**Background**
Builders of agitated vessels buy shaft seals from us. Their vessels hold toxic solvent vapour under vacuum or nitrogen, and the upright shaft enters from above. Packings there leak and need retightening. They need a magnetic fluid shaft seal that arrives as one assembled unit, goes over the shaft's free upper end and needs no setting inside.

**Goals**
- Hold vessel gas from 0.01 mbar absolute to 3 bar gauge at up to 700 rpm, and pass a helium leak test.
- Work with vessel contents at 0 to 120 °C.
- Let no magnetic fluid drip into the product, even if the whole filling escapes.
- Offer a second closure for use while the shaft stands still. Nitrogen at 5 bar is at hand, on an M6 fitting.
- Allow routine care with the seal in place.

**Constraints**
- Shaft: 65 mm h7, carried by its gearbox. It moves up to 0.8 mm either way along its axis and may press sideways on the seal with 150 N.
- Vessel pad: 240 mm across, with a 140 mm opening, a recess 176 H8 and 5 mm deep, and twelve M14 studs on a 210 mm circle, straddling the centre lines.
- Room above the pad's face: 175 mm.
- Mass: at most 25 kg. It is lifted straight up by shackles with 12 mm pins, and each lifting point must carry the whole seal twice over.
- Cooling water: up to 4 l/min at 3 bar, from hoses with G3/8 nuts.
- Volume: 200 a year. Cost to make: at most 3,000 euros.
- Our shop mills, welds, turns, grinds, and cuts and folds sheet. Suppliers offer castings, forgings, rubber and plastic mouldings, sintered parts, wire erosion, heat treatment, plating, coating and catalogue parts.

# The design

**What the vessel and shaft ask**

I rate the seal at 3.5 bar, so that the vessel's relief valve has room to open above 3 bar. The sealing surface runs at π × 0.075 m × 700/60 = 2.7 m/s. I estimate the friction heat at 250 W, still to be measured. One litre of water a minute takes that away with a rise of 250/70 = 3.6 K, so a plain water groove should do, though heat from the vessel comes on top. The fluid should stay below 100 °C although the vessel may reach 120 °C.

**Bearings on the air side**

The fluid needs a narrow, steady gap, so the seal has its own bearings. One bearing on each side of the fluid would guide the sleeve best, but the lower one would stand in solvent vapour and its grease would reach the product. Both go above the fluid.

They are tapered roller bearings, 75 x 105 x 20, with a shoulder of 14.3 mm between them. A wave spring under the lower cup, pressed in 1.5 mm at 1300 N/mm, gives 1.95 kN and takes out the play. It yields as the sleeve warms. Its other end clamps the magnetic stack, which 3.5 bar on the ring between 75 and 100 mm lifts with 1.2 kN.

**Twenty-eight rings of fluid**

Four pole shoes have seven teeth each, 0.3 mm wide with grooves 0.7 mm wide and 1 mm deep. Each tooth holds one ring of fluid across a 0.1 mm gap. At 3.5 bar a ring carries 350/28 = 12.5 kPa. I estimate that the stack holds 5.2 bar, 1.5 times the rating. Three shoes would hold at most three quarters of that, 3.9 bar, which is too little margin over toxic gas.

One magnet row between two shoes of 14 teeth would be simpler, but its flux would spread over 14 teeth a side. With three rows, an end shoe's seven teeth get one row's flux and an inner shoe's seven get two.

The cost aim settles the magnets: 24 stock discs of 9 x 2 mm to a row, not ground rings made to order. Shoes and sleeve are 420 stainless, because they must carry flux. Housing and spacer are austenitic, so that they don't short the flux past the gap. The fluid's carrier is perfluoropolyether oil, for its low vapour pressure in vacuum.

**Water beside the shoes**

A separate cooled ring under the seal would keep the housing simple. It needs at least 22 mm of height for the sealing face of a G3/8 port, and only 17 mm is free. At 240 mm across it would also add about 5 kg and exceed the mass limit.

So the water runs in a groove round the stack. It is 13.5 mm wide and reaches from 14 to 62 mm above the underside; the shoes lie between 15 and 44.7 mm. It continues into the flange to reach the lowest shoe. Water enters at the front, runs both ways round and leaves 8 mm higher at the back.

**Gripping a shaft that moves**

If the sleeve were clamped straight to the shaft, a rising shaft would press the upper bearing against the cover, where nothing yields. I clamp a separate slit ring to the shaft and let two dogs turn the sleeve, with 1 mm of travel each way. A spiral retaining ring keeps them in mesh.

Ten M8 screws draw a collar and a pressure ring together over two cones. At 10 N m each pulls about 8.3 kN. The half angle is 15°: its tangent, 0.27, is well above greased friction, so the cones let go. Two M10 threads take jack screws if they stick. These rings are 17-4PH, bought aged.

**Drips, dirt and standstill**

A lip with a PTFE face keeps splashes off the fluid. A breather relieves the room behind it, so the lip bears no pressure. Below it, the catch plate's trough holds over 4 ml around the sleeve's skirt; the filling is about 2 ml. The plate's screws are vented for vacuum. A second lip, in the spacer, keeps grease off the teeth.

For standstill, a moulded FKM U-ring sits in the cover. Nitrogen drives its web 0.55 mm inward onto the sleeve.

**Making two hundred a year**

A cast housing would save turning, but its pores could fail the helium test. I turn the housing from hollow bar and cut the water groove from its open underside. The flange, a turned ring, closes the groove with one weld outside and one round the foot. Face and spigot are turned after welding, then the shoe and bearing bores are ground in one holding.

The parts we make that meet vessel gas are 316L wherever flux isn't needed. Cover and spacer stay in air and are 304, which serves the cost aim. The sleeve is turned, milled, hardened to 52 HRC and ground. The lugs are cut and bent from sheet, and the fittings are turned from bar. Bearings, springs, lip seals, O-rings, magnets and screws are catalogue parts.

**Assembly against the magnets' pull**

Each shoe goes into the welded housing with its O-ring and fluid, and all but the lowest bring a row of magnets. Spacer, spring and lower cup follow. The sleeve, with both bearing cones on it, slides down a mandrel centred on the spigot, because the magnets would otherwise pull it onto the teeth. The upper cup and the cover close the housing. Lip seal and catch plate go in from below. Drive kit, retaining ring, lugs and fittings come last.

**Check against the brief**

- Pressure, vacuum, speed, temperature and helium test: to be tested.
- Drips: met by volume, over 4 ml of trough for 2 ml of fluid. Whether a burst of gas can blow any past it is to be tested.
- Standstill closure: to be tested. Gas that has passed the fluid will already be among the bearings. It is toxic, so the bearings' room has an M6 nitrogen inlet and, opposite, a G1/4 vent, to flush it, with the vessel's pressure off, before anyone takes out the grease plug or lets the closure go. Plugs blank both for transport. Before the vessel is first filled, the inlet gets a nitrogen line with its own valve, and the vent gets a ball valve, which must come in the box but isn't on the parts list yet, and a pipe to a safe place. Both valves stay shut in service. To flush, before greasing too, the shaft stands still with the closure pressed on, or the gas would blow out past its wiper, beside the shaft. The vent is opened first and shut last: shut in, the nitrogen's 5 bar would come close to the 5.2 bar that the fluid holds. With 5 mm in and 8 mm out, I estimate 6 x 25/64 = 2.3 bar absolute in the room. How long it takes to clear the gas from behind the rollers is to be tested.
- Routine care: met for greasing, through a nipple and an outlet, once the bearings' room has been flushed like that. A refill of fluid means lifting the seal off. Whether the buyer counts that as routine care must be asked; if so, the stack needs a filling port.
- Shaft travel: met, 1 mm each way, if the taper ring is clamped 1 mm above its lowest position. For the full 0.8 mm it must be set within 0.2 mm, with a gauge on its top face. The collar can't serve for this, as it slides up to 0.045/0.27 = 0.17 mm down its cone.
- Side force: to be tested. I estimate that 200 N moves the lowest tooth 0.003 mm.
- Shaft and pad: met. The bore is 65 F7, the flange 240 mm across, the spigot 176 e7 and 5 mm high, and twelve 16 mm holes on 210 mm straddle the centre lines.
- Height: met, 158 of 175 mm above the pad's face with the shaft at the top of its travel.
- Mass: met, 21.3 of 25 kg.
- Lifting: met. The 15 mm eyes take the 12 mm pins, and twice the seal weighs 2 x 21.3 x 9.81 = 418 N. With 440 N on one lug, its foot bends at 130 MPa across the screw holes; S235 yields at 235 MPa.
- Water: G3/8 met; flow and cooling to be tested.
- Cost: not costed. Quotes and shop hours must be added up against the 3,000 euros before release. Disc magnets, 304 off the vessel side and catalogue bearings serve it.

The gap is the tightest point. Fits, run-out and side force may use an estimated 0.068 mm of 0.1. A sleeve 60 K warmer than the shoes grows another 0.023 mm. About 0.01 mm is left, so warm running must be tested first. The bearings' load centres are only 17 mm apart; the free height could go there, at about 2 kg.

Two more points stay open. The jacket doesn't drain by itself, and blowing it out before frost leaves water up to 25 mm deep below the inlet, so it needs a drain or a suction tube. And 420 resists corrosion less well than 316L, but the lowest shoe and the sleeve's end must be magnetic. The buyer must name the solvents, so that 420 and the FKM rings can be checked against them; ketones, for one, call for another rubber.

design.py (build123d, millimetres) builds the pieces and their assembly, and ends with product, the parts list, where each made piece names the folder of its shop programs. Its other words: bodies: what moves as one, the first standing still; joins: how the copies of a body hold; joints: a tree, each at 0 in the pose drawn; holds_by: the pair that keeps a setting, or hand, or load; flexible: thin and springy; stops: copies that meet at the end of a range; order: each copy with the way it comes from, and how far; show: about six seconds of the product at work; stands: false if it is held, hung or bolted down; mounted: what a wall, door or bench holds; hosted: borne by the machine named in part_of; part_of: the larger machine; in_place: wound, tied or threaded where it sits; yearly: how many are made in a year; spec: the ratings, loads, sizes and flows of such a product; fills: oil, gas, sand, potting or vacuum in a vessel, not drawn.

FILE: design.py
"""Magnetic fluid cartridge seal for a 65 mm agitator shaft."""
from math import cos, radians, sin, tan

from build123d import *


SHAFT = 65
BORE = SHAFT + 0.05  # 65 F7: slides over an h7 shaft, even under the pressed-on bearings
EDGE, BREAK = 1, 0.5  # chamfers
FIT = 0.03  # play of a centring fit, off the shaft
SLIP = 0.1  # play of a loose fit
PITCH = {4: 0.7, 5: 0.8, 6: 1, 8: 1.25, 10: 1.5}
CLEAR = {4: 4.5, 6: 6.6, 8: 9}
SINK_D, SINK_DEPTH = 15, 8.5  # counterbore of an M8 socket screw

# Flange
FLANGE_D, FLANGE_T = 240, 24
BOLT_CIRCLE, BOLT_D, BOLTS, BOLT_START = 210, 16, 12, 15
SPIGOT_D, SPIGOT_H = 176, 5  # centres in the vessel's pad, 176 H8/e7
FACE_RING, FACE_CORD, FACE_GROOVE_D, FACE_GROOVE_W, FACE_GROOVE_H = 150, 5.3, 152, 7, 4.1
WELD = 2  # bevels for the weld round the housing's foot
FLANGE_TOP = SPIGOT_H + FLANGE_T

# Housing and cover
HOUSING_D, HOUSING_TOP = 170, 112
BEAD = 1  # the outer weld's bead is a turned flare
FOOT_D, JACKET_D, JACKET_TOP = 122, 149, 62  # the water groove lies between these diameters
JACKET_FLOOR = 14  # the groove goes on into the flange, so that it cools the lowest shoe and the foot's weld
COVER_D, COVER_T, COVER_BORE, COVER_SPIGOT = 172, 12, 76, 4  # bore and spigot
RIM_D, RIM_H = 84, 2  # keeps spills on the cover from its bore
COVER_CIRCLE, COVER_SCREWS, COVER_TAP = 148, 10, 19
SMALL_CIRCLE, SMALL_HOLES, SMALL_TAP = 115, 6, 6
SMALL_START = {6: 36, 5: 6}  # thread: angle of its first hole
COVER_CORD, COVER_GROOVE_D, COVER_GROOVE_H = 2, 110.5, 1.5
STOP_D, STOP_H = 92, 7  # groove of the emergency ring
STOP_HEEL, STOP_TIPS, STOP_WEB, STOP_LIP = 6.6, 8.2, 2, 1.5  # the ring's height at its bore and across its free lips, and its walls
WIPER_D, WIPER_TIP = 74.5, 0.4  # its wiper shuts dirt out of the bearings and lets surplus grease pass upward
GAS_ANGLE, GAS_TAP, GAS_SPOT = 85, 9, 10.5  # M6 port for the emergency gas
COVER_TOP = HOUSING_TOP + COVER_T
WALL = (HOUSING_D - JACKET_D) / 2

# Catch plate, and isolation seal with the rib that it stands against
PLATE_D, PLATE_T, PLATE_BORE = 113, 5, 66.5
RECESS_D = PLATE_D + 1  # leaves room for the foot to shrink at its weld
TROUGH_IN, TROUGH_OUT, TROUGH_H = 69.5, 83, 3
PLATE_CIRCLE, PLATE_SCREWS, PLATE_TAP, PLATE_HEAD, PLATE_SINK = 100, 6, 6.2, 8.96, 9.2
LIP_D, LIP_H, LIP_ROOM = 90, 8, 0.3  # seat to DIN 3760
RIB_D, RIB_T, RIB_RELIEF = 82, 1.2, 0.5
# A breather joins the room behind the lip to the trough: the lip only wipes, and the fluid rings bear the pressure
BREATHER_D, BREATHER_R, BAY_D, BAY_H, BAY_R = 2, 47.5, 12, 1, 43  # the trough has a bay between each two screws, so one lies under it
BREATHER_ANGLE = 180 / PLATE_SCREWS
RIB_Z = PLATE_T + LIP_ROOM + LIP_H

# Magnetic stack: 28 fluid rings share 3.5 bar, 12.5 kPa each on average, and hold 5.2 bar
SHOES, SHOE_D, SHOE_BORE, GAP = 4, 100, 75.1, 0.1
TEETH, TOOTH, SLOT, SLOT_DEPTH = 7, 0.3, 0.7, 1
SHOE_RING, SHOE_CORD, SHOE_GROOVE_D, SHOE_GROOVE_W = 96, 2, 96.8, 2.5
MAGNETS, MAGNET_D, MAGNET_H, MAGNET_CIRCLE = 24, 9, 2, 88  # to a row
POCKET_D, POCKET_H = 9.2, 0.5
PIN_L, PIN_HOLE, PIN_HOLE_H = 10, 2.2, 1  # a spring pin in a second breather hole keys the lowest shoe
SHOE_H = TEETH * (TOOTH + SLOT) - SLOT
SHOE_PITCH = SHOE_H + MAGNET_H - POCKET_H
STACK_Z = RIB_Z + RIB_T + RIB_RELIEF
SPACER_Z = STACK_Z + (SHOES - 1) * SHOE_PITCH + SHOE_H
STEP_Z = SPACER_Z - 0.5  # the stack stands proud of the housing's step, so that the spacer clamps it

# Tapered roller bearings 32915, face to face; their bore is ground to leave the cups 0.005 to 0.01, so that they just slide
BEARING_BORE, BEARING_D, BEARING_T, CUP_T, RACE_SMALL, RACE_LARGE = 75, 105, 20, 16, 94, 101
ABUTMENT, CAGE_ROOM = 96, 4  # bore of the faces that bear on the cups, and free height beside the cages
SPACER_BORE, SPACER_T = 83, 5  # takes the lip seal that keeps grease and oil off the teeth
# A wave spring under the lower cup presses with 2 kN. It takes all play out of both bearings, yields as the sleeve warms,
# and clamps the stack, which 3.5 bar lifts with 1.2 kN
SPRING_IN, SPRING_OUT, SPRING_H, SPRING_FREE = 96.5, 104.5, 6, 7.5
LOWER_BEARING, UPPER_BEARING = SPACER_Z + SPACER_T + CAGE_ROOM, HOUSING_TOP - COVER_SPIGOT  # their outer faces
SPRING_SEAT = SPACER_T + CAGE_ROOM - SPRING_H

# Sleeve for a 65 h7 shaft, at its heights in the cartridge; its lands are within 75 h11 for the lips
LAND_D, SEAT_D, SHOULDER_D = SHOE_BORE - 2 * GAP, BEARING_BORE + 0.02, 83
SKIRT_Z, SKIRT_H, SKIRT_BORE = 3, 3, 71
UNDERCUT_D, UNDERCUT_W = 74.4, 2  # round run-out for the grinding wheel
SHAFT_CORD, SHAFT_GROOVE_D, SHAFT_GROOVE_W, SHAFT_GROOVES = 2.65, 69.1, 3.6, (8, 13.5)
SHOULDER = (LOWER_BEARING + BEARING_T, UPPER_BEARING - BEARING_T)
UNDERCUTS = (SHOULDER[0] - UNDERCUT_W / 2, SHOULDER[1] + UNDERCUT_W / 2)

# Dogs of sleeve and taper ring. They float both ways as the shaft grows; a retaining ring in their grooves keeps them in mesh
DOG_D, DOG_H, DOG_W, DOG_PLAY, DOG_TOE, FLOAT = 70, 7.5, 30, 0.3, 2, 1
NOTCH_H, NOTCH_R = 8.5, 0.75  # the hardened sleeve's notches are deeper than the dogs, and round in their corners
KEEPER_BORE, KEEPER_D, KEEPER_T = 68.2, 75.2, 1
SLEEVE_TOP = 133.5
NECK_Z, DOG_Z = SLEEVE_TOP - NOTCH_H - BREAK, SLEEVE_TOP + FLOAT - DOG_H
KEEPER_Z = DOG_Z + DOG_TOE + FLOAT

# Drive kit
COLLAR_D, COLLAR_H, COLLAR_Z, COLLAR_T = 127, 30, 132, 14
COLLAR_CIRCLE, COLLAR_SCREWS, COLLAR_START = 100, 10, 28
JACKS, JACK_THREAD = 2, 10  # screw holes that are tapped, to jack the cones apart
PRESSURE_D, PRESSURE_T, DRAW = 116, 11, 3  # DRAW: room left to draw the two rings together
TAPER, CONE_L, CONE_D = 15, 14.5, 71  # half angle, length and small end of both cones, which are greased
SLITS, SLIT_W, SLIT_L, SLIT_HOLE, KIT_ANGLE = 4, 1.6, 23, 3, 68
COLLAR_TOP = COLLAR_Z + COLLAR_H
PRESSURE_Z = COLLAR_TOP - COLLAR_T - DRAW - PRESSURE_T
PRESSURE_CONE = PRESSURE_Z - (COLLAR_TOP - 2 * CONE_L)  # how far up its cone the pressure ring sits
TAPER_RING_H = COLLAR_TOP - DOG_Z

# Lifting lugs
LUG_T, LUG_W, LUG_H, LUG_EYE, LUG_ANGLE = 4.76, 24, 34, 15, 18  # bent at a radius of one thickness
LUG_IN, LUG_OUT, LUG_SCREW_R, LUG_SCREW_GAP = 71, 91.5, 77, 13  # from the axis

# Ports and fittings; pipe threads G3/8 and G1/4 to ISO 228
G38, G14, G_PITCH, G14_CORE = 16.66, 13.16, 1.337, 11.8
INLET_Z, GREASE_Z = 44, 75
OUTLET_Z = 52  # at the back
WASHER_T, WATER_WASHER, GREASE_WASHER, GAS_WASHER = 1.5, (17, 21), (13.5, 17), (6.2, 10)
SPOT_DEPTH = 1  # the washers stand proud of their spot faces, so that the fittings bear on them alone
STUD_L, RELIEF_W, RELIEF_H = 10, 2.15, 0.9
NIPPLE_AF, NIPPLE_HEX, NIPPLE_D, NIPPLE_L, NIPPLE_BORE, NIPPLE_THREAD = 19, 9, 17.2, 51, 10, 12
NIPPLE_COLLAR, NIPPLE_COLLAR_T = 22, 2  # sealing shoulder to DIN 3852-2
CAP_D, CAP_L, CAP_END = 19, 14, 1
ADAPTER_AF, ADAPTER_HEX, ADAPTER_BOSS, ADAPTER_TAP = 17, 4.5, 5, 8
CAP_THREAD, CAP_PITCH, CAP_TAP, CAP_RELIEF, CAP_RELIEF_D = 14, 1, 7, 1.5, 12.6  # M14 x 1
GREASE_HOLE, GREASE_TAP = 8, 13  # for the nipple, for the plugged outlet opposite, and for the vent
FLUSH_ANGLE, VENT_ANGLE = 0, 180  # M6 nitrogen inlet and G1/4 vent, to flush toxic gas from the bearings' room
DUST_CAP_D, DUST_CAP_L, DUST_CAP_END = 17, 15, 1.5


def section(*corners):
    """Half section about z, from corners (diameter, z) or (diameter, z, chamfer)."""
    with BuildSketch(Plane.XZ) as sketch:
        Polygon(*[(d / 2, z) for d, z, *_ in corners], align=None)
        for d, z, *size in corners:
            if size:
                chamfer(sketch.vertices().sort_by_distance((d / 2, z))[0], *size)
    return sketch.sketch


def band(inner, outer, z, height):
    """Section of a plain ring or groove."""
    return section((inner, z), (outer, z), (outer, z + height), (inner, z + height))


def radial(angle, diameter, z):
    """A place on a round face, its z axis pointing outward."""
    return Rot(0, 0, angle) * Pos(diameter / 2, 0, z) * Rot(0, 90, 0)


INLET, OUTLET = radial(-90, HOUSING_D, INLET_Z), radial(90, HOUSING_D, OUTLET_Z)
GREASE, GREASE_OUTLET = radial(-90, HOUSING_D, GREASE_Z), radial(90, HOUSING_D, GREASE_Z)
FLUSH, VENT = radial(FLUSH_ANGLE, HOUSING_D, GREASE_Z), radial(VENT_ANGLE, HOUSING_D, GREASE_Z)


def tapped_hole(d, depth):
    """Blind metric thread, drilled two pitches deeper."""
    Hole(d / 2, depth)
    Hole((d - PITCH[d]) / 2, depth + 2 * PITCH[d])


def cone(length):
    """Diameter of a clamping cone at this length from its small end."""
    return CONE_D + 2 * length * tan(radians(TAPER))


def lug_holes():
    return [Rot(0, 0, LUG_ANGLE + side) * Pos(LUG_SCREW_R, y * LUG_SCREW_GAP / 2) for side in (0, 180) for y in (-1, 1)]


def make_flange():
    with BuildPart() as flange:
        revolve(section((FOOT_D, 0, WELD), (SPIGOT_D - SLIP, 0, BREAK), (SPIGOT_D - SLIP, SPIGOT_H),
                        (FLANGE_D, SPIGOT_H, EDGE), (FLANGE_D, FLANGE_TOP, EDGE), (JACKET_D, FLANGE_TOP),
                        (JACKET_D, JACKET_FLOOR), (FOOT_D, JACKET_FLOOR, BREAK)))
        revolve(band(FACE_GROOVE_D, FACE_GROOVE_D + 2 * FACE_GROOVE_W, 0, FACE_GROOVE_H), mode=Mode.SUBTRACT)
        with Locations((0, 0, FLANGE_TOP)), PolarLocations(BOLT_CIRCLE / 2, BOLTS, BOLT_START):
            CounterSinkHole(BOLT_D / 2, BOLT_D / 2 + BREAK, counter_sink_angle=90)
    return flange.part


def make_housing():
    foot, ring_z = FOOT_D - SLIP, HOUSING_TOP - COVER_GROOVE_H
    with BuildPart() as housing:
        revolve(section((RECESS_D, 0, BREAK), (foot, 0, WELD), (foot, FLANGE_TOP), (HOUSING_D + 2 * BEAD, FLANGE_TOP),
                        (HOUSING_D + 2 * BEAD, FLANGE_TOP + BREAK), (HOUSING_D, FLANGE_TOP + BREAK + BEAD),
                        (HOUSING_D, HOUSING_TOP, BREAK), (COVER_GROOVE_D, HOUSING_TOP), (COVER_GROOVE_D, ring_z),
                        (BEARING_D, ring_z, BREAK), (BEARING_D, STEP_Z), (SHOE_D + 1, STEP_Z), (SHOE_D, STEP_Z - 1.5),
                        (SHOE_D, STACK_Z), (ABUTMENT, STACK_Z), (ABUTMENT, RIB_Z + RIB_T), (RIB_D, RIB_Z + RIB_T), (RIB_D, RIB_Z),
                        (LIP_D, RIB_Z), (LIP_D, PLATE_T + EDGE), (LIP_D + 0.7, PLATE_T), (RECESS_D, PLATE_T)))
        revolve(band(foot, JACKET_D, 0, JACKET_TOP), mode=Mode.SUBTRACT)
        with Locations((0, 0, HOUSING_TOP)), PolarLocations(COVER_CIRCLE / 2, COVER_SCREWS):
            tapped_hole(8, COVER_TAP)
        with Locations(Pos(0, 0, PLATE_T) * Rot(180, 0, 0)), PolarLocations(PLATE_CIRCLE / 2, PLATE_SCREWS):
            tapped_hole(4, PLATE_TAP)
        with Locations((0, 0, STACK_Z)), PolarLocations(BREATHER_R, 2, BREATHER_ANGLE):
            Hole(BREATHER_D / 2, STACK_Z - PLATE_T)
        with Locations(INLET, OUTLET):
            CounterBoreHole(G38 / 2, WATER_WASHER[1] / 2 + BREAK, SPOT_DEPTH, WALL + 1)
        with Locations(GREASE, GREASE_OUTLET, VENT):
            CounterBoreHole(G14 / 2, GREASE_WASHER[1] / 2 + BREAK, SPOT_DEPTH, SPOT_DEPTH + GREASE_TAP)
            Hole(G14_CORE / 2, SPOT_DEPTH + GREASE_TAP + 3)
            Hole(GREASE_HOLE / 2, (HOUSING_D - BEARING_D) / 2 + 1)
        with Locations(FLUSH):
            CounterBoreHole(6 / 2, GAS_SPOT / 2, SPOT_DEPTH, GAS_TAP)
            Hole((6 - PITCH[6]) / 2, (HOUSING_D - BEARING_D) / 2 + 1)
    return housing.part


def make_cover():
    spigot = BEARING_D - 2 * FIT
    with BuildPart() as cover:
        revolve(section((COVER_BORE, 0, BREAK), (ABUTMENT, 0), (ABUTMENT, -COVER_SPIGOT), (spigot, -COVER_SPIGOT, BREAK), (spigot, 0),
                        (COVER_D, 0, BREAK), (COVER_D, COVER_T, BREAK), (RIM_D, COVER_T), (RIM_D, COVER_T + RIM_H, BREAK),
                        (COVER_BORE, COVER_T + RIM_H, BREAK)))
        revolve(band(COVER_BORE, STOP_D, (COVER_T - STOP_H) / 2, STOP_H), mode=Mode.SUBTRACT)
        with Locations((0, 0, COVER_T)):
            with PolarLocations(COVER_CIRCLE / 2, COVER_SCREWS):
                CounterBoreHole(CLEAR[8] / 2, SINK_D / 2, SINK_DEPTH)
            for thread, start in SMALL_START.items():
                with PolarLocations(SMALL_CIRCLE / 2, SMALL_HOLES, start):
                    tapped_hole(thread, SMALL_TAP)
            with Locations(lug_holes()):
                Hole(6 / 2)
        with Locations(radial(GAS_ANGLE, COVER_D, COVER_T / 2)):
            CounterBoreHole(6 / 2, GAS_SPOT / 2, SPOT_DEPTH, GAS_TAP)
            Hole((6 - PITCH[6]) / 2, (COVER_D - STOP_D) / 2 + 1)
    return cover.part


def make_emergency_ring():
    """A U-ring that opens outward. Gas spreads its lips and drives its web onto the sleeve; only the lips rub, so it springs back."""
    heel, tip, web = STOP_HEEL / 2, STOP_TIPS / 2, COVER_BORE + 2 * STOP_WEB
    with BuildPart() as ring:
        revolve(section((COVER_BORE, 0), (COVER_BORE, heel), (web, heel), (STOP_D, tip), (STOP_D, tip - STOP_LIP), (web, heel - STOP_LIP), (web, 0)))
        mirror(about=Plane.XY)
        revolve(section((COVER_BORE, heel), (WIPER_D, heel), (WIPER_D, heel - WIPER_TIP), (COVER_BORE, heel - STOP_LIP)))
    return ring.part


def make_catch_plate():
    with BuildPart() as plate:
        revolve(section((PLATE_BORE, 0, BREAK), (PLATE_D, 0, BREAK), (PLATE_D, PLATE_T, BREAK), (PLATE_BORE, PLATE_T)))
        revolve(band(TROUGH_IN, TROUGH_OUT, PLATE_T - TROUGH_H, TROUGH_H), mode=Mode.SUBTRACT)
        with Locations((0, 0, PLATE_T)), PolarLocations(BAY_R, PLATE_SCREWS, BREATHER_ANGLE):
            Hole(BAY_D / 2, BAY_H)
        with Locations(Rot(180, 0, 0)), PolarLocations(PLATE_CIRCLE / 2, PLATE_SCREWS):
            CounterSinkHole(CLEAR[4] / 2, PLATE_SINK / 2, counter_sink_angle=90)
    return plate.part


def make_pole_shoe():
    with BuildPart() as shoe:
        revolve(section((SHOE_BORE, 0), (SHOE_D - FIT, 0, BREAK), (SHOE_D - FIT, SHOE_H, BREAK), (SHOE_BORE, SHOE_H)))
        revolve(band(SHOE_GROOVE_D, SHOE_D, (SHOE_H - SHOE_GROOVE_W) / 2, SHOE_GROOVE_W), mode=Mode.SUBTRACT)
        for i in range(TEETH - 1):
            revolve(band(SHOE_BORE, SHOE_BORE + 2 * SLOT_DEPTH, TOOTH + i * (TOOTH + SLOT), SLOT), mode=Mode.SUBTRACT)
        with Locations((0, 0, SHOE_H)), PolarLocations(MAGNET_CIRCLE / 2, MAGNETS):
            Hole(POCKET_D / 2, POCKET_H)
        with Locations((0, 0, SHOE_H)), PolarLocations(BREATHER_R, 1, 180 / MAGNETS):
            Hole(PIN_HOLE / 2, PIN_HOLE_H)
    return shoe.part


def make_spacer():
    with BuildPart() as spacer:
        revolve(section((SPACER_BORE, 0), (BEARING_D - SLIP, 0, BREAK), (BEARING_D - SLIP, SPRING_SEAT), (ABUTMENT, SPRING_SEAT),
                        (ABUTMENT, SPACER_T, BREAK), (SPACER_BORE, SPACER_T, BREAK)))
    return spacer.part


def make_sleeve():
    low, high = SHOULDER
    with BuildPart() as sleeve:
        revolve(section((SKIRT_BORE, SKIRT_Z), (LAND_D - 1.5, SKIRT_Z), (LAND_D, SKIRT_Z + 2), (LAND_D, LOWER_BEARING - 1), (SEAT_D, LOWER_BEARING),
                        (SEAT_D, low, EDGE), (SHOULDER_D, low, BREAK), (SHOULDER_D, high, BREAK), (SEAT_D, high, EDGE), (SEAT_D, UPPER_BEARING),
                        (LAND_D, UPPER_BEARING + 1), (LAND_D, NECK_Z, BREAK), (DOG_D, NECK_Z), (DOG_D, SLEEVE_TOP, BREAK),
                        (BORE, SLEEVE_TOP, BREAK), (BORE, SKIRT_Z + SKIRT_H, BREAK), (SKIRT_BORE, SKIRT_Z + SKIRT_H)))
        with BuildSketch(Plane.XZ), Locations([(SHOULDER_D / 2, z) for z in UNDERCUTS]):
            SlotOverall(SHOULDER_D - UNDERCUT_D, UNDERCUT_W)
        revolve(mode=Mode.SUBTRACT)
        for z in SHAFT_GROOVES:
            revolve(band(BORE, SHAFT_GROOVE_D, z, SHAFT_GROOVE_W), mode=Mode.SUBTRACT)
        revolve(band(KEEPER_BORE, DOG_D, KEEPER_Z, KEEPER_T + SLIP), mode=Mode.SUBTRACT)
        with BuildSketch(Plane.YZ), Locations((0, SLEEVE_TOP)):
            RectangleRounded(DOG_W, 2 * NOTCH_H, NOTCH_R)
        extrude(amount=DOG_D, both=True, mode=Mode.SUBTRACT)
    return sleeve.part


def make_taper_ring():
    """Double cone, slit from the top, with two dogs that stand in the sleeve's notches."""
    top, cones, waist = TAPER_RING_H, TAPER_RING_H - 2 * CONE_L, KEEPER_BORE - 2 * SLIP
    with BuildPart() as ring:
        revolve(section((BORE, 0, BREAK), (DOG_D, 0, BREAK), (DOG_D, DOG_TOE), (waist, DOG_TOE), (waist, cones), (CONE_D, cones),
                        (cone(CONE_L), top - CONE_L), (CONE_D, top), (BORE, top, BREAK)))
        with BuildSketch():
            Rectangle(SHOULDER_D, SHOULDER_D)
            Rectangle(SHOULDER_D, DOG_W - DOG_PLAY, mode=Mode.SUBTRACT)
        extrude(amount=DOG_H, mode=Mode.SUBTRACT)
        for i in range(SLITS // 2):
            with BuildSketch(Plane.XZ.rotated((0, 0, i * 360 / SLITS))):
                with Locations((0, top - SLIT_L)):
                    Circle(SLIT_HOLE / 2)
                    Rectangle(SLIT_W, SLIT_L, align=(Align.CENTER, Align.MIN))
            extrude(amount=SHOULDER_D, both=True, mode=Mode.SUBTRACT)
    return ring.part


def make_collar():
    skirt = COLLAR_H - COLLAR_T
    with BuildPart() as collar:
        revolve(section((PRESSURE_D, 0, BREAK), (COLLAR_D, 0, BREAK), (COLLAR_D, COLLAR_H, BREAK), (CONE_D, COLLAR_H, EDGE),
                        (cone(COLLAR_T), skirt), (PRESSURE_D, skirt)))
        with Locations((0, 0, COLLAR_H)), PolarLocations(COLLAR_CIRCLE / 2, COLLAR_SCREWS):
            CounterBoreHole(CLEAR[8] / 2, SINK_D / 2, SINK_DEPTH)
        with PolarLocations(COLLAR_CIRCLE / 2, JACKS):
            Hole(JACK_THREAD / 2)
    return collar.part


def make_pressure_ring():
    with BuildPart() as ring:
        revolve(section((cone(PRESSURE_CONE), 0), (PRESSURE_D - 4 * SLIP, 0, BREAK), (PRESSURE_D - 4 * SLIP, PRESSURE_T, BREAK),
                        (cone(PRESSURE_CONE + PRESSURE_T), PRESSURE_T)))
        with PolarLocations(COLLAR_CIRCLE / 2, COLLAR_SCREWS):
            Hole(8 / 2)
    return ring.part


def make_lug():
    """Its origin is the middle of the foot's inner edge."""
    reach = LUG_OUT - LUG_IN
    with BuildPart() as lug:
        with BuildSketch(Plane.XZ) as side:
            Polygon((0, 0), (reach, 0), (reach, LUG_H), (reach - LUG_T, LUG_H), (reach - LUG_T, LUG_T), (0, LUG_T), align=None)
            fillet(side.vertices().sort_by_distance((reach - LUG_T, LUG_T))[0], LUG_T)
            fillet(side.vertices().sort_by_distance((reach, 0))[0], 2 * LUG_T)
        extrude(amount=LUG_W / 2, both=True)
        with BuildSketch(Plane.YZ):
            SlotCenterPoint((0, 0), (0, LUG_H - LUG_W / 2), LUG_W)
            with Locations((0, LUG_H - LUG_W / 2)):
                Circle(LUG_EYE / 2, mode=Mode.SUBTRACT)
        extrude(amount=reach, mode=Mode.INTERSECT)
        with Locations((LUG_SCREW_R - LUG_IN, 0)), GridLocations(0, LUG_SCREW_GAP, 1, 2):
            Hole(CLEAR[6] / 2)
    return lug.part


def stud(thread):
    """Corners of a fitting's threaded stud, below its hexagon."""
    neck = thread - 2 * RELIEF_H
    return [(thread, -STUD_L, EDGE), (thread, -RELIEF_W), (neck, -RELIEF_W), (neck, 0)]


def make_water_nipple():
    root = NIPPLE_L - NIPPLE_THREAD
    with BuildPart() as nipple:
        revolve(section((NIPPLE_BORE, -STUD_L), *stud(G38), (NIPPLE_COLLAR, 0), (NIPPLE_COLLAR, NIPPLE_HEX, EDGE), (NIPPLE_D, NIPPLE_HEX),
                        (NIPPLE_D, root - 1), (G38, root), (G38, NIPPLE_L, EDGE), (NIPPLE_BORE, NIPPLE_L)))
        with BuildSketch(Plane.XY.offset(NIPPLE_COLLAR_T)):
            Circle(NIPPLE_COLLAR)
            RegularPolygon(NIPPLE_AF / 2, 6, major_radius=False, mode=Mode.SUBTRACT)
        extrude(amount=NIPPLE_HEX, mode=Mode.SUBTRACT)
    return nipple.part


def make_grease_adapter():
    corners, top = ADAPTER_AF / cos(radians(30)), ADAPTER_HEX + ADAPTER_BOSS
    with BuildPart() as adapter:
        revolve(section((6 - PITCH[6], -STUD_L), *stud(G14), (corners, 0, BREAK), (corners, ADAPTER_HEX, EDGE), (CAP_THREAD, ADAPTER_HEX),
                        (CAP_THREAD, top, BREAK), (6 - PITCH[6], top)))
        revolve(band(CAP_RELIEF_D, CAP_THREAD, ADAPTER_HEX, CAP_RELIEF), mode=Mode.SUBTRACT)
        with BuildSketch():
            RegularPolygon(ADAPTER_AF / 2, 6, major_radius=False)
        extrude(amount=top, both=True, mode=Mode.INTERSECT)
        with Locations((0, 0, top)):
            Hole(6 / 2, ADAPTER_TAP)
    return adapter.part


def make_dust_cap():
    with BuildPart() as cap:
        revolve(section((0, 0), (DUST_CAP_D, 0, BREAK), (DUST_CAP_D, DUST_CAP_L, EDGE), (0, DUST_CAP_L)))
        Hole(CAP_THREAD / 2, CAP_TAP)
        Hole((CAP_THREAD - CAP_PITCH) / 2, DUST_CAP_L - DUST_CAP_END)
    return cap.part


# Bought parts

def make_bearing_cup():
    with BuildPart() as cup:
        revolve(section((RACE_SMALL, 0), (BEARING_D, 0, EDGE), (BEARING_D, CUP_T, BREAK), (RACE_LARGE, CUP_T)))
    return cup.part


def make_bearing_cone():
    # Inner ring, rollers and cage are drawn as one solid, just clear of the cup that the spring presses on them
    with BuildPart() as inner:
        revolve(section((BEARING_BORE, 0, BREAK), (RACE_SMALL - FIT, 0), (RACE_LARGE - FIT, CUP_T), (ABUTMENT, BEARING_T - 2), (88, BEARING_T - 2),
                        (88, BEARING_T), (BEARING_BORE, BEARING_T, EDGE)))
    return inner.part


def make_lip_seal():
    with BuildPart() as seal:
        revolve(section((LIP_D + 0.3, 0), (LIP_D + 0.3, LIP_H, BREAK), (78, LIP_H), (LAND_D - 0.6, 3), (77, 1), (79, 2), (81, 6), (86, 6), (86, 0)))
    return seal.part


def make_grease_seal():
    with BuildPart() as seal:
        revolve(section((77, 0), (SPACER_BORE + 0.2, 0, BREAK), (SPACER_BORE + 0.2, SPACER_T), (80.5, SPACER_T), (80.5, 1.5), (78.5, 1.5),
                        (76.5, 4.5), (LAND_D - 0.6, 4)))
    return seal.part


def make_wave_spring():
    # Drawn as a plain ring of its fitted height
    with BuildPart() as spring:
        revolve(band(SPRING_IN, SPRING_OUT, 0, SPRING_H))
    return spring.part


def make_retaining_ring():
    # Its two turns of flat wire are drawn as one ring
    with BuildPart() as ring:
        revolve(band(KEEPER_BORE, KEEPER_D, 0, KEEPER_T))
    return ring.part


def make_o_ring(bore, cord):
    # Drawn round where it is squeezed
    with BuildPart() as ring:
        Torus((bore + cord) / 2, cord / 2)
    return ring.part


def make_magnet():
    with BuildPart() as magnet:
        Cylinder(MAGNET_D / 2, MAGNET_H, align=(Align.CENTER, Align.CENTER, Align.MIN))
    return magnet.part


def make_spring_pin():
    # Drawn as pressed in, without its slot
    with BuildPart() as pin:
        revolve(band(1.2, BREATHER_D + FIT, -PIN_L, PIN_L))
    return pin.part


def make_washer(bore, outside):
    with BuildPart() as washer:
        revolve(band(bore, outside, -WASHER_T, WASHER_T))
    return washer.part


def make_thread_cap():
    # Sold about 0.3 smaller, so that the thread's crests bite into it; drawn as stretched on
    with BuildPart() as cap:
        revolve(section((G38 - FIT, CAP_END - CAP_L), (CAP_D, CAP_END - CAP_L), (CAP_D, CAP_END), (0, CAP_END), (0, 0), (G38 - FIT, 0)))
        fillet(cap.edges().sort_by(Axis.Z)[-1], 1.5)
    return cap.part


def make_grease_nipple():
    with BuildPart() as nipple:
        revolve(section((2, -5.5), (6, -5.5, BREAK), (6, 0), (4.8, 0), (4.8, 4), (6.5, 5), (6.5, 6), (4, 8), (2, 8)))
        with BuildSketch():
            RegularPolygon(7 / 2, 6, major_radius=False)
            Circle(1, mode=Mode.SUBTRACT)
        extrude(amount=3)
    return nipple.part


def make_screw(d, length, head, height, key):
    """Socket cap screw, ISO 4762."""
    with BuildPart() as screw:
        revolve(section((0, -length), (d, -length, BREAK), (d, 0), (head, 0), (head, height, d / 10), (0, height)))
        with BuildSketch(Plane.XY.offset(height)):
            RegularPolygon(key / 2, 6, major_radius=False)
        extrude(amount=-0.55 * height, mode=Mode.SUBTRACT)
    return screw.part


def make_plate_screw():
    """Countersunk screw M4 x 10, ISO 10642, with a vent along its axis."""
    with BuildPart() as screw:
        revolve(section((1, -10), (4, -10, BREAK), (4, (4 - PLATE_HEAD) / 2), (PLATE_HEAD, 0), (1, 0)))
        with BuildSketch():
            RegularPolygon(2.5 / 2, 6, major_radius=False)
        extrude(amount=-2, mode=Mode.SUBTRACT)
    return screw.part


def make_grease_plug():
    """Screw plug G1/4, DIN 908."""
    with BuildPart() as plug:
        revolve(section((0, -12), (G14, -12, EDGE), (G14, 0), (18, 0), (18, 3, BREAK), (0, 3)))
        with BuildSketch(Plane.XY.offset(3)):
            RegularPolygon(6 / 2, 6, major_radius=False)
        extrude(amount=-7, mode=Mode.SUBTRACT)
    return plug.part


if __name__ == "__main__":
    shoe, magnet, cup, inner, lug = make_pole_shoe(), make_magnet(), make_bearing_cup(), make_bearing_cone(), make_lug()
    nipple, thread_cap, water_washer = make_water_nipple(), make_thread_cap(), make_washer(*WATER_WASHER)
    shoe_ring, shaft_ring = make_o_ring(SHOE_RING, SHOE_CORD), make_o_ring(SHAFT, SHAFT_CORD)
    m8, m6 = make_screw(8, 20, 13, 8, 6), make_screw(6, 16, 10, 6, 5)
    plate_screw, grease_washer = make_plate_screw(), make_washer(*GREASE_WASHER)
    grease_plug, gas_washer, gas_plug = make_grease_plug(), make_washer(*GAS_WASHER), make_screw(6, 8, 10, 6, 5)
    shoes = [Pos(0, 0, STACK_Z + SHOE_H + i * SHOE_PITCH) * Rot(180, 0, -BREATHER_ANGLE - 180 / MAGNETS) for i in range(SHOES)]  # pockets down
    bearings = [Pos(0, 0, LOWER_BEARING), Pos(0, 0, UPPER_BEARING) * Rot(180, 0, 0)]
    on_washer = Pos(0, 0, WASHER_T - SPOT_DEPTH)
    water, grease = [INLET * on_washer, OUTLET * on_washer], GREASE * on_washer * Rot(0, 0, 45)
    gas = [radial(GAS_ANGLE, COVER_D, HOUSING_TOP + COVER_T / 2) * on_washer, FLUSH * on_washer]
    kit, collar = Rot(0, 0, KIT_ANGLE), Rot(0, 0, COLLAR_START)
    assembly = Compound(children=[
        Pos(0, 0, 0) * make_flange(),  # Flange-1
        Pos(0, 0, 0) * make_housing(),  # Housing-1
        Pos(0, 0, FACE_CORD / 2) * make_o_ring(FACE_RING, FACE_CORD),  # Flange O-ring-1
        Pos(0, 0, 0) * make_catch_plate(),  # Catch plate-1
        *[Rot(180, 0, 0) * at * Pos(0, 0, (PLATE_HEAD - PLATE_SINK) / 2) * plate_screw for at in PolarLocations(PLATE_CIRCLE / 2, PLATE_SCREWS)],  # Plate screw
        Pos(0, 0, PLATE_T + LIP_ROOM) * make_lip_seal(),  # Isolation seal-1
        Rot(0, 0, BREATHER_ANGLE) * Pos(BREATHER_R, 0, STACK_Z + PIN_HOLE_H - SLIP) * make_spring_pin(),  # Spring pin-1
        *[at * shoe for at in shoes],  # Pole shoe
        *[at * Pos(0, 0, SHOE_H / 2) * shoe_ring for at in shoes],  # Shoe O-ring
        *[row * at * Pos(0, 0, SHOE_H - POCKET_H) * magnet for row in shoes[1:] for at in PolarLocations(MAGNET_CIRCLE / 2, MAGNETS)],  # Magnet
        Pos(0, 0, SPACER_Z) * make_spacer(),  # Spacer-1
        Pos(0, 0, SPACER_Z) * make_grease_seal(),  # Grease seal-1
        Pos(0, 0, SPACER_Z + SPRING_SEAT) * make_wave_spring(),  # Wave spring-1
        *[at * cup for at in bearings],  # Bearing cup
        *[at * inner for at in bearings],  # Bearing cone
        kit * make_sleeve(),  # Sleeve-1
        *[Pos(0, 0, z + SHAFT_GROOVE_W / 2) * shaft_ring for z in SHAFT_GROOVES],  # Shaft O-ring
        Pos(0, 0, HOUSING_TOP - COVER_GROOVE_H / 2) * make_o_ring(BEARING_D, COVER_CORD),  # Cover O-ring-1
        Pos(0, 0, HOUSING_TOP) * make_cover(),  # Cover-1
        Pos(0, 0, HOUSING_TOP + COVER_T / 2) * make_emergency_ring(),  # Emergency ring-1
        *[Pos(0, 0, COVER_TOP - SINK_DEPTH) * at * m8 for at in PolarLocations(COVER_CIRCLE / 2, COVER_SCREWS)],  # Cover screw
        Pos(0, 0, KEEPER_Z) * make_retaining_ring(),  # Retaining ring-1
        kit * Pos(0, 0, DOG_Z) * make_taper_ring(),  # Taper ring-1
        collar * Pos(0, 0, PRESSURE_Z) * make_pressure_ring(),  # Pressure ring-1
        collar * Pos(0, 0, COLLAR_Z) * make_collar(),  # Collar-1
        *[collar * Pos(0, 0, COLLAR_TOP - SINK_DEPTH) * at * m8 for at in PolarLocations(COLLAR_CIRCLE / 2, COLLAR_SCREWS)],  # Collar screw
        *[Rot(0, 0, LUG_ANGLE + side) * Pos(LUG_IN, 0, COVER_TOP) * lug for side in (0, 180)],  # Lifting lug
        *[Pos(0, 0, COVER_TOP + LUG_T) * at * m6 for at in lug_holes()],  # Lug screw
        *[at * water_washer for at in water],  # Water washer
        *[at * nipple for at in water],  # Water nipple
        *[at * Pos(0, 0, NIPPLE_L) * thread_cap for at in water],  # Thread cap
        *[at * grease_washer for at in (grease, GREASE_OUTLET * on_washer, VENT * on_washer)],  # Grease washer
        grease * make_grease_adapter(),  # Grease adapter-1
        grease * Pos(0, 0, ADAPTER_HEX + ADAPTER_BOSS) * make_grease_nipple(),  # Grease nipple-1
        grease * Pos(0, 0, ADAPTER_HEX) * make_dust_cap(),  # Dust cap-1
        *[at * on_washer * grease_plug for at in (GREASE_OUTLET, VENT)],  # Grease plug
        *[at * gas_washer for at in gas],  # Gas washer
        *[at * gas_plug for at in gas],  # Gas plug
    ])


def copies(name, count, first=1):
    return [f"{name}-{i}" for i in range(first, first + count)]


def made(name, material, finish="stainless steel", **more):
    return {name: {"folder": name.lower().replace(" ", "_"), "material": material, "finish": finish, **more}}


def thread(male, d, pitch, start, end, place=Pos()):
    return {"male": male, "d": d, "pitch": pitch, "from": (place * Pos(0, 0, start)).position, "to": (place * Pos(0, 0, end)).position}


def put(names, way, travel):
    return {"put": [names] if isinstance(names, str) else names, "from": way, "travel": travel}


def outward(angle):
    return [cos(radians(angle)), sin(radians(angle)), 0]


FKM = {"material": "rubber FKM", "finish": "black rubber"}
COPPER = {"material": "copper", "finish": "tin"}
A4 = {"material": "stainless steel 316", "finish": "stainless steel"}
SPRING_STEEL = {"material": "stainless spring steel 301", "finish": "steel"}
BEARING = {"material": "bearing steel 100Cr6", "finish": "steel"}
UP, DOWN, FRONT, BACK = [0, 0, 1], [0, 0, -1], [0, -1, 0], [0, 1, 0]
ROWS = [copies("Magnet", MAGNETS, row * MAGNETS + 1) for row in range(SHOES - 1)]
MOUTH = HOUSING_D / 2 + WASHER_T - SPOT_DEPTH + NIPPLE_L

product = {
    "name": "Magnetic fluid shaft seal",
    "yearly": 200,
    "part_of": "agitator",
    "stands": False,
    "mounted": ["Flange-1"],
    "pieces": {
        **made("Flange", "stainless steel 316L"),
        **made("Housing", "stainless steel 316L", threads=[
            thread(False, G38, G_PITCH, -SPOT_DEPTH, -WALL, INLET), thread(False, G38, G_PITCH, -SPOT_DEPTH, -WALL, OUTLET),
            *[thread(False, G14, G_PITCH, -SPOT_DEPTH, -SPOT_DEPTH - GREASE_TAP, port) for port in (GREASE, GREASE_OUTLET, VENT)]]),
        **made("Catch plate", "stainless steel 316L"),
        **made("Cover", "stainless steel 304"),
        **made("Spacer", "stainless steel 304"),
        **made("Sleeve", "stainless steel 420"),
        **made("Pole shoe", "stainless steel 420"),
        **made("Collar", "stainless steel 17-4PH"),  # the drive kit is cut from bar that is sold aged, H1150
        **made("Pressure ring", "stainless steel 17-4PH"),
        **made("Taper ring", "stainless steel 17-4PH"),
        **made("Water nipple", "stainless steel 304", threads=[
            thread(True, G38, G_PITCH, -STUD_L, -RELIEF_W), thread(True, G38, G_PITCH, NIPPLE_L, NIPPLE_L - NIPPLE_THREAD)]),
        **made("Grease adapter", "stainless steel 304", threads=[
            thread(True, G14, G_PITCH, -STUD_L, -RELIEF_W), thread(True, CAP_THREAD, CAP_PITCH, ADAPTER_HEX + ADAPTER_BOSS, ADAPTER_HEX)]),
        **made("Dust cap", "stainless steel 304", threads=[thread(False, CAP_THREAD, CAP_PITCH, 0, CAP_TAP)]),
        **made("Lifting lug", "mild steel S235", "#e2a500 paint"),
        **made("Emergency ring", "rubber FKM", "black rubber"),
        "Bearing cup": {"bought": "tapered roller bearing 32915 P5, 75 x 105 x 20, cup", **BEARING},
        "Bearing cone": {"bought": "tapered roller bearing 32915 P5, 75 x 105 x 20, cone", **BEARING},
        "Wave spring": {"bought": f"nested wave spring {SPRING_OUT} x {SPRING_IN}, 4 turns of 1.2 with 5 waves, free height {SPRING_FREE}, 1950 N at {SPRING_H}", **SPRING_STEEL},
        "Retaining ring": {"bought": f"spiral retaining ring for a {DOG_D} shaft, light series", "flexible": True, **SPRING_STEEL},
        "Spring pin": {"bought": f"slotted spring pin ISO 8752 {BREATHER_D} x {PIN_L}", **SPRING_STEEL},
        "Magnet": {"bought": f"MAGNET {MAGNET_D}x{MAGNET_H}"},  # NdFeB N42SH; like poles face each shared shoe
        "Isolation seal": {"bought": "rotary lip seal 75 x 90 x 8, dry running, FKM with a PTFE-faced lip", **FKM},
        "Grease seal": {"bought": "rotary lip seal G 75 x 83 x 5, FKM", **FKM},
        "Flange O-ring": {"bought": f"ORING {FACE_RING}x{FACE_CORD}", **FKM},
        "Shoe O-ring": {"bought": f"ORING {SHOE_RING}x{SHOE_CORD}", **FKM},
        "Shaft O-ring": {"bought": f"ORING {SHAFT}x{SHAFT_CORD}", **FKM},
        "Cover O-ring": {"bought": f"ORING {BEARING_D}x{COVER_CORD}", **FKM},
        "Cover screw": {"bought": "ISO4762 M8x20", **A4},
        "Collar screw": {"bought": "ISO4762 M8x20", **A4},  # with anti-seize; slack until the cartridge is on its shaft, then 10 N m
        "Lug screw": {"bought": "ISO4762 M6x16", **A4},
        "Plate screw": {"bought": "ISO10642 M4x10 vented", **A4, "threads": [thread(True, 4, PITCH[4], -2.5, -10)]},  # dry; a punch mark locks each head
        "Gas plug": {"bought": "ISO4762 M6x8", **A4},  # one blanks each nitrogen port until its line is fitted
        "Grease plug": {"bought": "screw plug DIN 908 G1/4", **A4, "threads": [thread(True, G14, G_PITCH, 0, -12)]},  # the first is taken out for greasing, the second blanks the vent until its valve is fitted
        "Gas washer": {"bought": "sealing washer DIN 7603 A 6 x 10, tinned", **COPPER},
        "Water washer": {"bought": "sealing washer DIN 7603 A 17 x 21, tinned", **COPPER},
        "Grease washer": {"bought": "sealing washer DIN 7603 A 13.5 x 17, tinned", **COPPER},
        "Thread cap": {"bought": "push-on thread protector 3/8", "material": "LDPE", "finish": "#c4c6e2 plastic"},
        "Grease nipple": {"bought": "grease nipple DIN 71412 A M6, 13.5 long", **A4, "threads": [thread(True, 6, 1, 0, -5.5)]},
    },
    "bodies": {
        "housing": ["Housing-1"],
        "rotor": ["Sleeve-1", *copies("Bearing cone", 2), *copies("Shaft O-ring", 2), "Retaining ring-1"],
        "drive kit": ["Taper ring-1", "Pressure ring-1", "Collar-1", *copies("Collar screw", COLLAR_SCREWS)],
    },
    "joins": [
        ["Housing-1", "Flange-1", "weld"],  # TIG, round the outer wall and round the foot
        ["Isolation seal-1", "Housing-1", "press"],
        ["Grease seal-1", "Spacer-1", "press"],
        ["Spring pin-1", "Housing-1", "press"],
        *[[name, "Sleeve-1", "press"] for name in copies("Bearing cone", 2)],
        *[[name, f"Pole shoe-{i}", "magnet"] for upper, row in enumerate(ROWS, 2) for name in row for i in (upper - 1, upper)],
        ["Flange O-ring-1", "Flange-1", "press"],  # stretched over the groove's inner wall; the vessel's pad squeezes it
        *[[name, "Sleeve-1", "press"] for name in copies("Shaft O-ring", 2)],  # 1.2 larger than their grooves, which they spring out into
        # The screws run along the axis: they wedge collar and pressure ring up the cones, which shuts the slit ring on the agitator's shaft
        ["Collar-1", "Taper ring-1", "clamp"],
        *[[f"Thread cap-{i}", f"Water nipple-{i}", "press"] for i in (1, 2)],  # pushed on by hand for transport, and pulled off for the hoses
    ],
    "joints": [
        {"name": "spin", "type": "hinge", "on": "housing", "moves": "rotor", "at": [0, 0, sum(SHOULDER) / 2], "axis": UP},
        # The agitator's shaft carries the drive kit, which is clamped on it in the middle of this travel; its gearbox takes the shaft's thrust
        {"name": "float", "type": "slide", "on": "rotor", "moves": "drive kit", "at": [0, 0, KEEPER_Z], "axis": UP, "range": [-FLOAT, FLOAT],
         "hosted": True, "holds_by": "load"},
    ],
    "stops": [{"joint": "float", "at": -FLOAT, "between": ["Taper ring-1", "Sleeve-1"]},
              {"joint": "float", "at": FLOAT, "between": ["Taper ring-1", "Retaining ring-1"]}],
    "order": [  # rubber rings are stretched or folded into their grooves, not slid straight in
        {"put": ["Flange-1"]},
        put("Housing-1", UP, 40),  # then the two are welded, face and spigot turned, the bores ground true to them and the jacket tested
        put("Spring pin-1", DOWN, 20),
        # The bore guides each shoe, with its magnets clinging to it and the fluid on its teeth, onto the one before
        *[step for i, row in enumerate([[], *ROWS], 1) for step in (
            {"group": f"shoe {i}", "steps": [{"put": [f"Pole shoe-{i}"]}, put(f"Shoe O-ring-{i}", UP, 10), *[put(row, DOWN, 10)] * bool(row)]},
            put(f"@shoe {i}", UP, 100))],
        {"group": "spacer", "steps": [{"put": ["Spacer-1"]}, put("Grease seal-1", UP, 10)]},
        put("@spacer", UP, 70),  # with sealant under it
        put("Wave spring-1", UP, 70),
        put("Bearing cup-1", UP, 65),
        {"group": "sleeve", "steps": [
            {"put": ["Sleeve-1"]}, put("Shaft O-ring-2", DOWN, 20), put("Shaft O-ring-1", DOWN, 20),
            put("Bearing cone-1", DOWN, 80), put("Bearing cone-2", UP, 50)]},
        put("@sleeve", UP, 115),  # down a ground mandrel that is centred on the spigot, so that the magnets can't draw it onto the teeth
        put("Bearing cup-2", UP, 50),
        put("Cover O-ring-1", UP, 30),
        {"group": "cover", "steps": [{"put": ["Cover-1"]}, put("Emergency ring-1", UP, 15)]},
        put("@cover", UP, 30),
        put(copies("Cover screw", COVER_SCREWS), UP, 35),
        put("Isolation seal-1", DOWN, 20),
        put("Catch plate-1", DOWN, 15),
        put(copies("Plate screw", PLATE_SCREWS), DOWN, 20),
        put("Flange O-ring-1", DOWN, 10),
        {"group": "drive kit", "steps": [
            {"put": ["Taper ring-1"]}, put("Pressure ring-1", DOWN, 25), put("Collar-1", UP, 35), put(copies("Collar screw", COLLAR_SCREWS), UP, 35)]},
        put("@drive kit", UP, 15),
        {"put": ["Retaining ring-1"], "in_place": "wound"},
        put(copies("Lifting lug", 2), UP, 45),
        put(copies("Lug screw", 4), UP, 55),
        *[put(f"{name}-{i}", way, 20) for i, way in ((1, FRONT), (2, BACK)) for name in ("Water washer", "Water nipple", "Thread cap")],
        *[put(f"{name}-1", FRONT, 20) for name in ("Grease washer", "Grease adapter", "Grease nipple", "Dust cap")],
        *[put(name, BACK, 20) for name in ("Grease washer-2", "Grease plug-1")],
        *[put(name, outward(VENT_ANGLE), 20) for name in ("Grease washer-3", "Grease plug-2")],
        *[put(name, outward(GAS_ANGLE), 15) for name in ("Gas washer-1", "Gas plug-1")],
        *[put(name, outward(FLUSH_ANGLE), 15) for name in ("Gas washer-2", "Gas plug-2")],
    ],
    "fills": [{"in": "Housing-1", "of": "magnetic fluid, magnetite in perfluoropolyether oil", "litres": 0.002}],  # no bath, but a ring under each tooth
    "show": [{"move": {"spin": 90}, "seconds": 1.5}, {"move": {"spin": 1080}, "seconds": 4.5, "steady": True}],
    "spec": {
        "size": [FLANGE_D, 2 * (MOUTH + CAP_END), COLLAR_TOP],
        "mates": [["Flange-1", f"PCD {BOLT_CIRCLE}"], ["Flange-1", f"spigot {SPIGOT_D}"], ["Sleeve-1", f"shaft {SHAFT}"],
                  ["Water nipple-1", "G3/8"], ["Water nipple-2", "G3/8"], ["Cover-1", "M6"], ["Housing-1", "M6"]],
        "vacuum": ["Housing-1"], "mbar": 1e-3, "bar": 3.5,  # only below the fluid rings; the bearings are in air
        "watts": 250,  # no supply, but the friction heat that the water takes away
        "range_c": [-10, 135], "rpm": 800, "grams": 21300,
        "wetted": ["Flange-1", "Housing-1", "Catch plate-1", "Sleeve-1", "Pole shoe-1", "Isolation seal-1", "Flange O-ring-1", "Shoe O-ring-1",
                   "Spring pin-1", *copies("Shaft O-ring", 2), *copies("Plate screw", PLATE_SCREWS)],
        "meets": ["solvent vapour", "nitrogen"],
        "loads": [{"in": "Housing-1", "bar": 3.5}, {"joint": "spin", "newton_metres": 15},
                  *[{"on": name, "newtons": 440, "way": UP} for name in copies("Lifting lug", 2)]],
        "flows": [{"of": "water", "bar": 3, "in": [0, 3 - MOUTH, INLET_Z], "out": [0, MOUTH - 3, OUTLET_Z], "bore": 8}],
    },
}
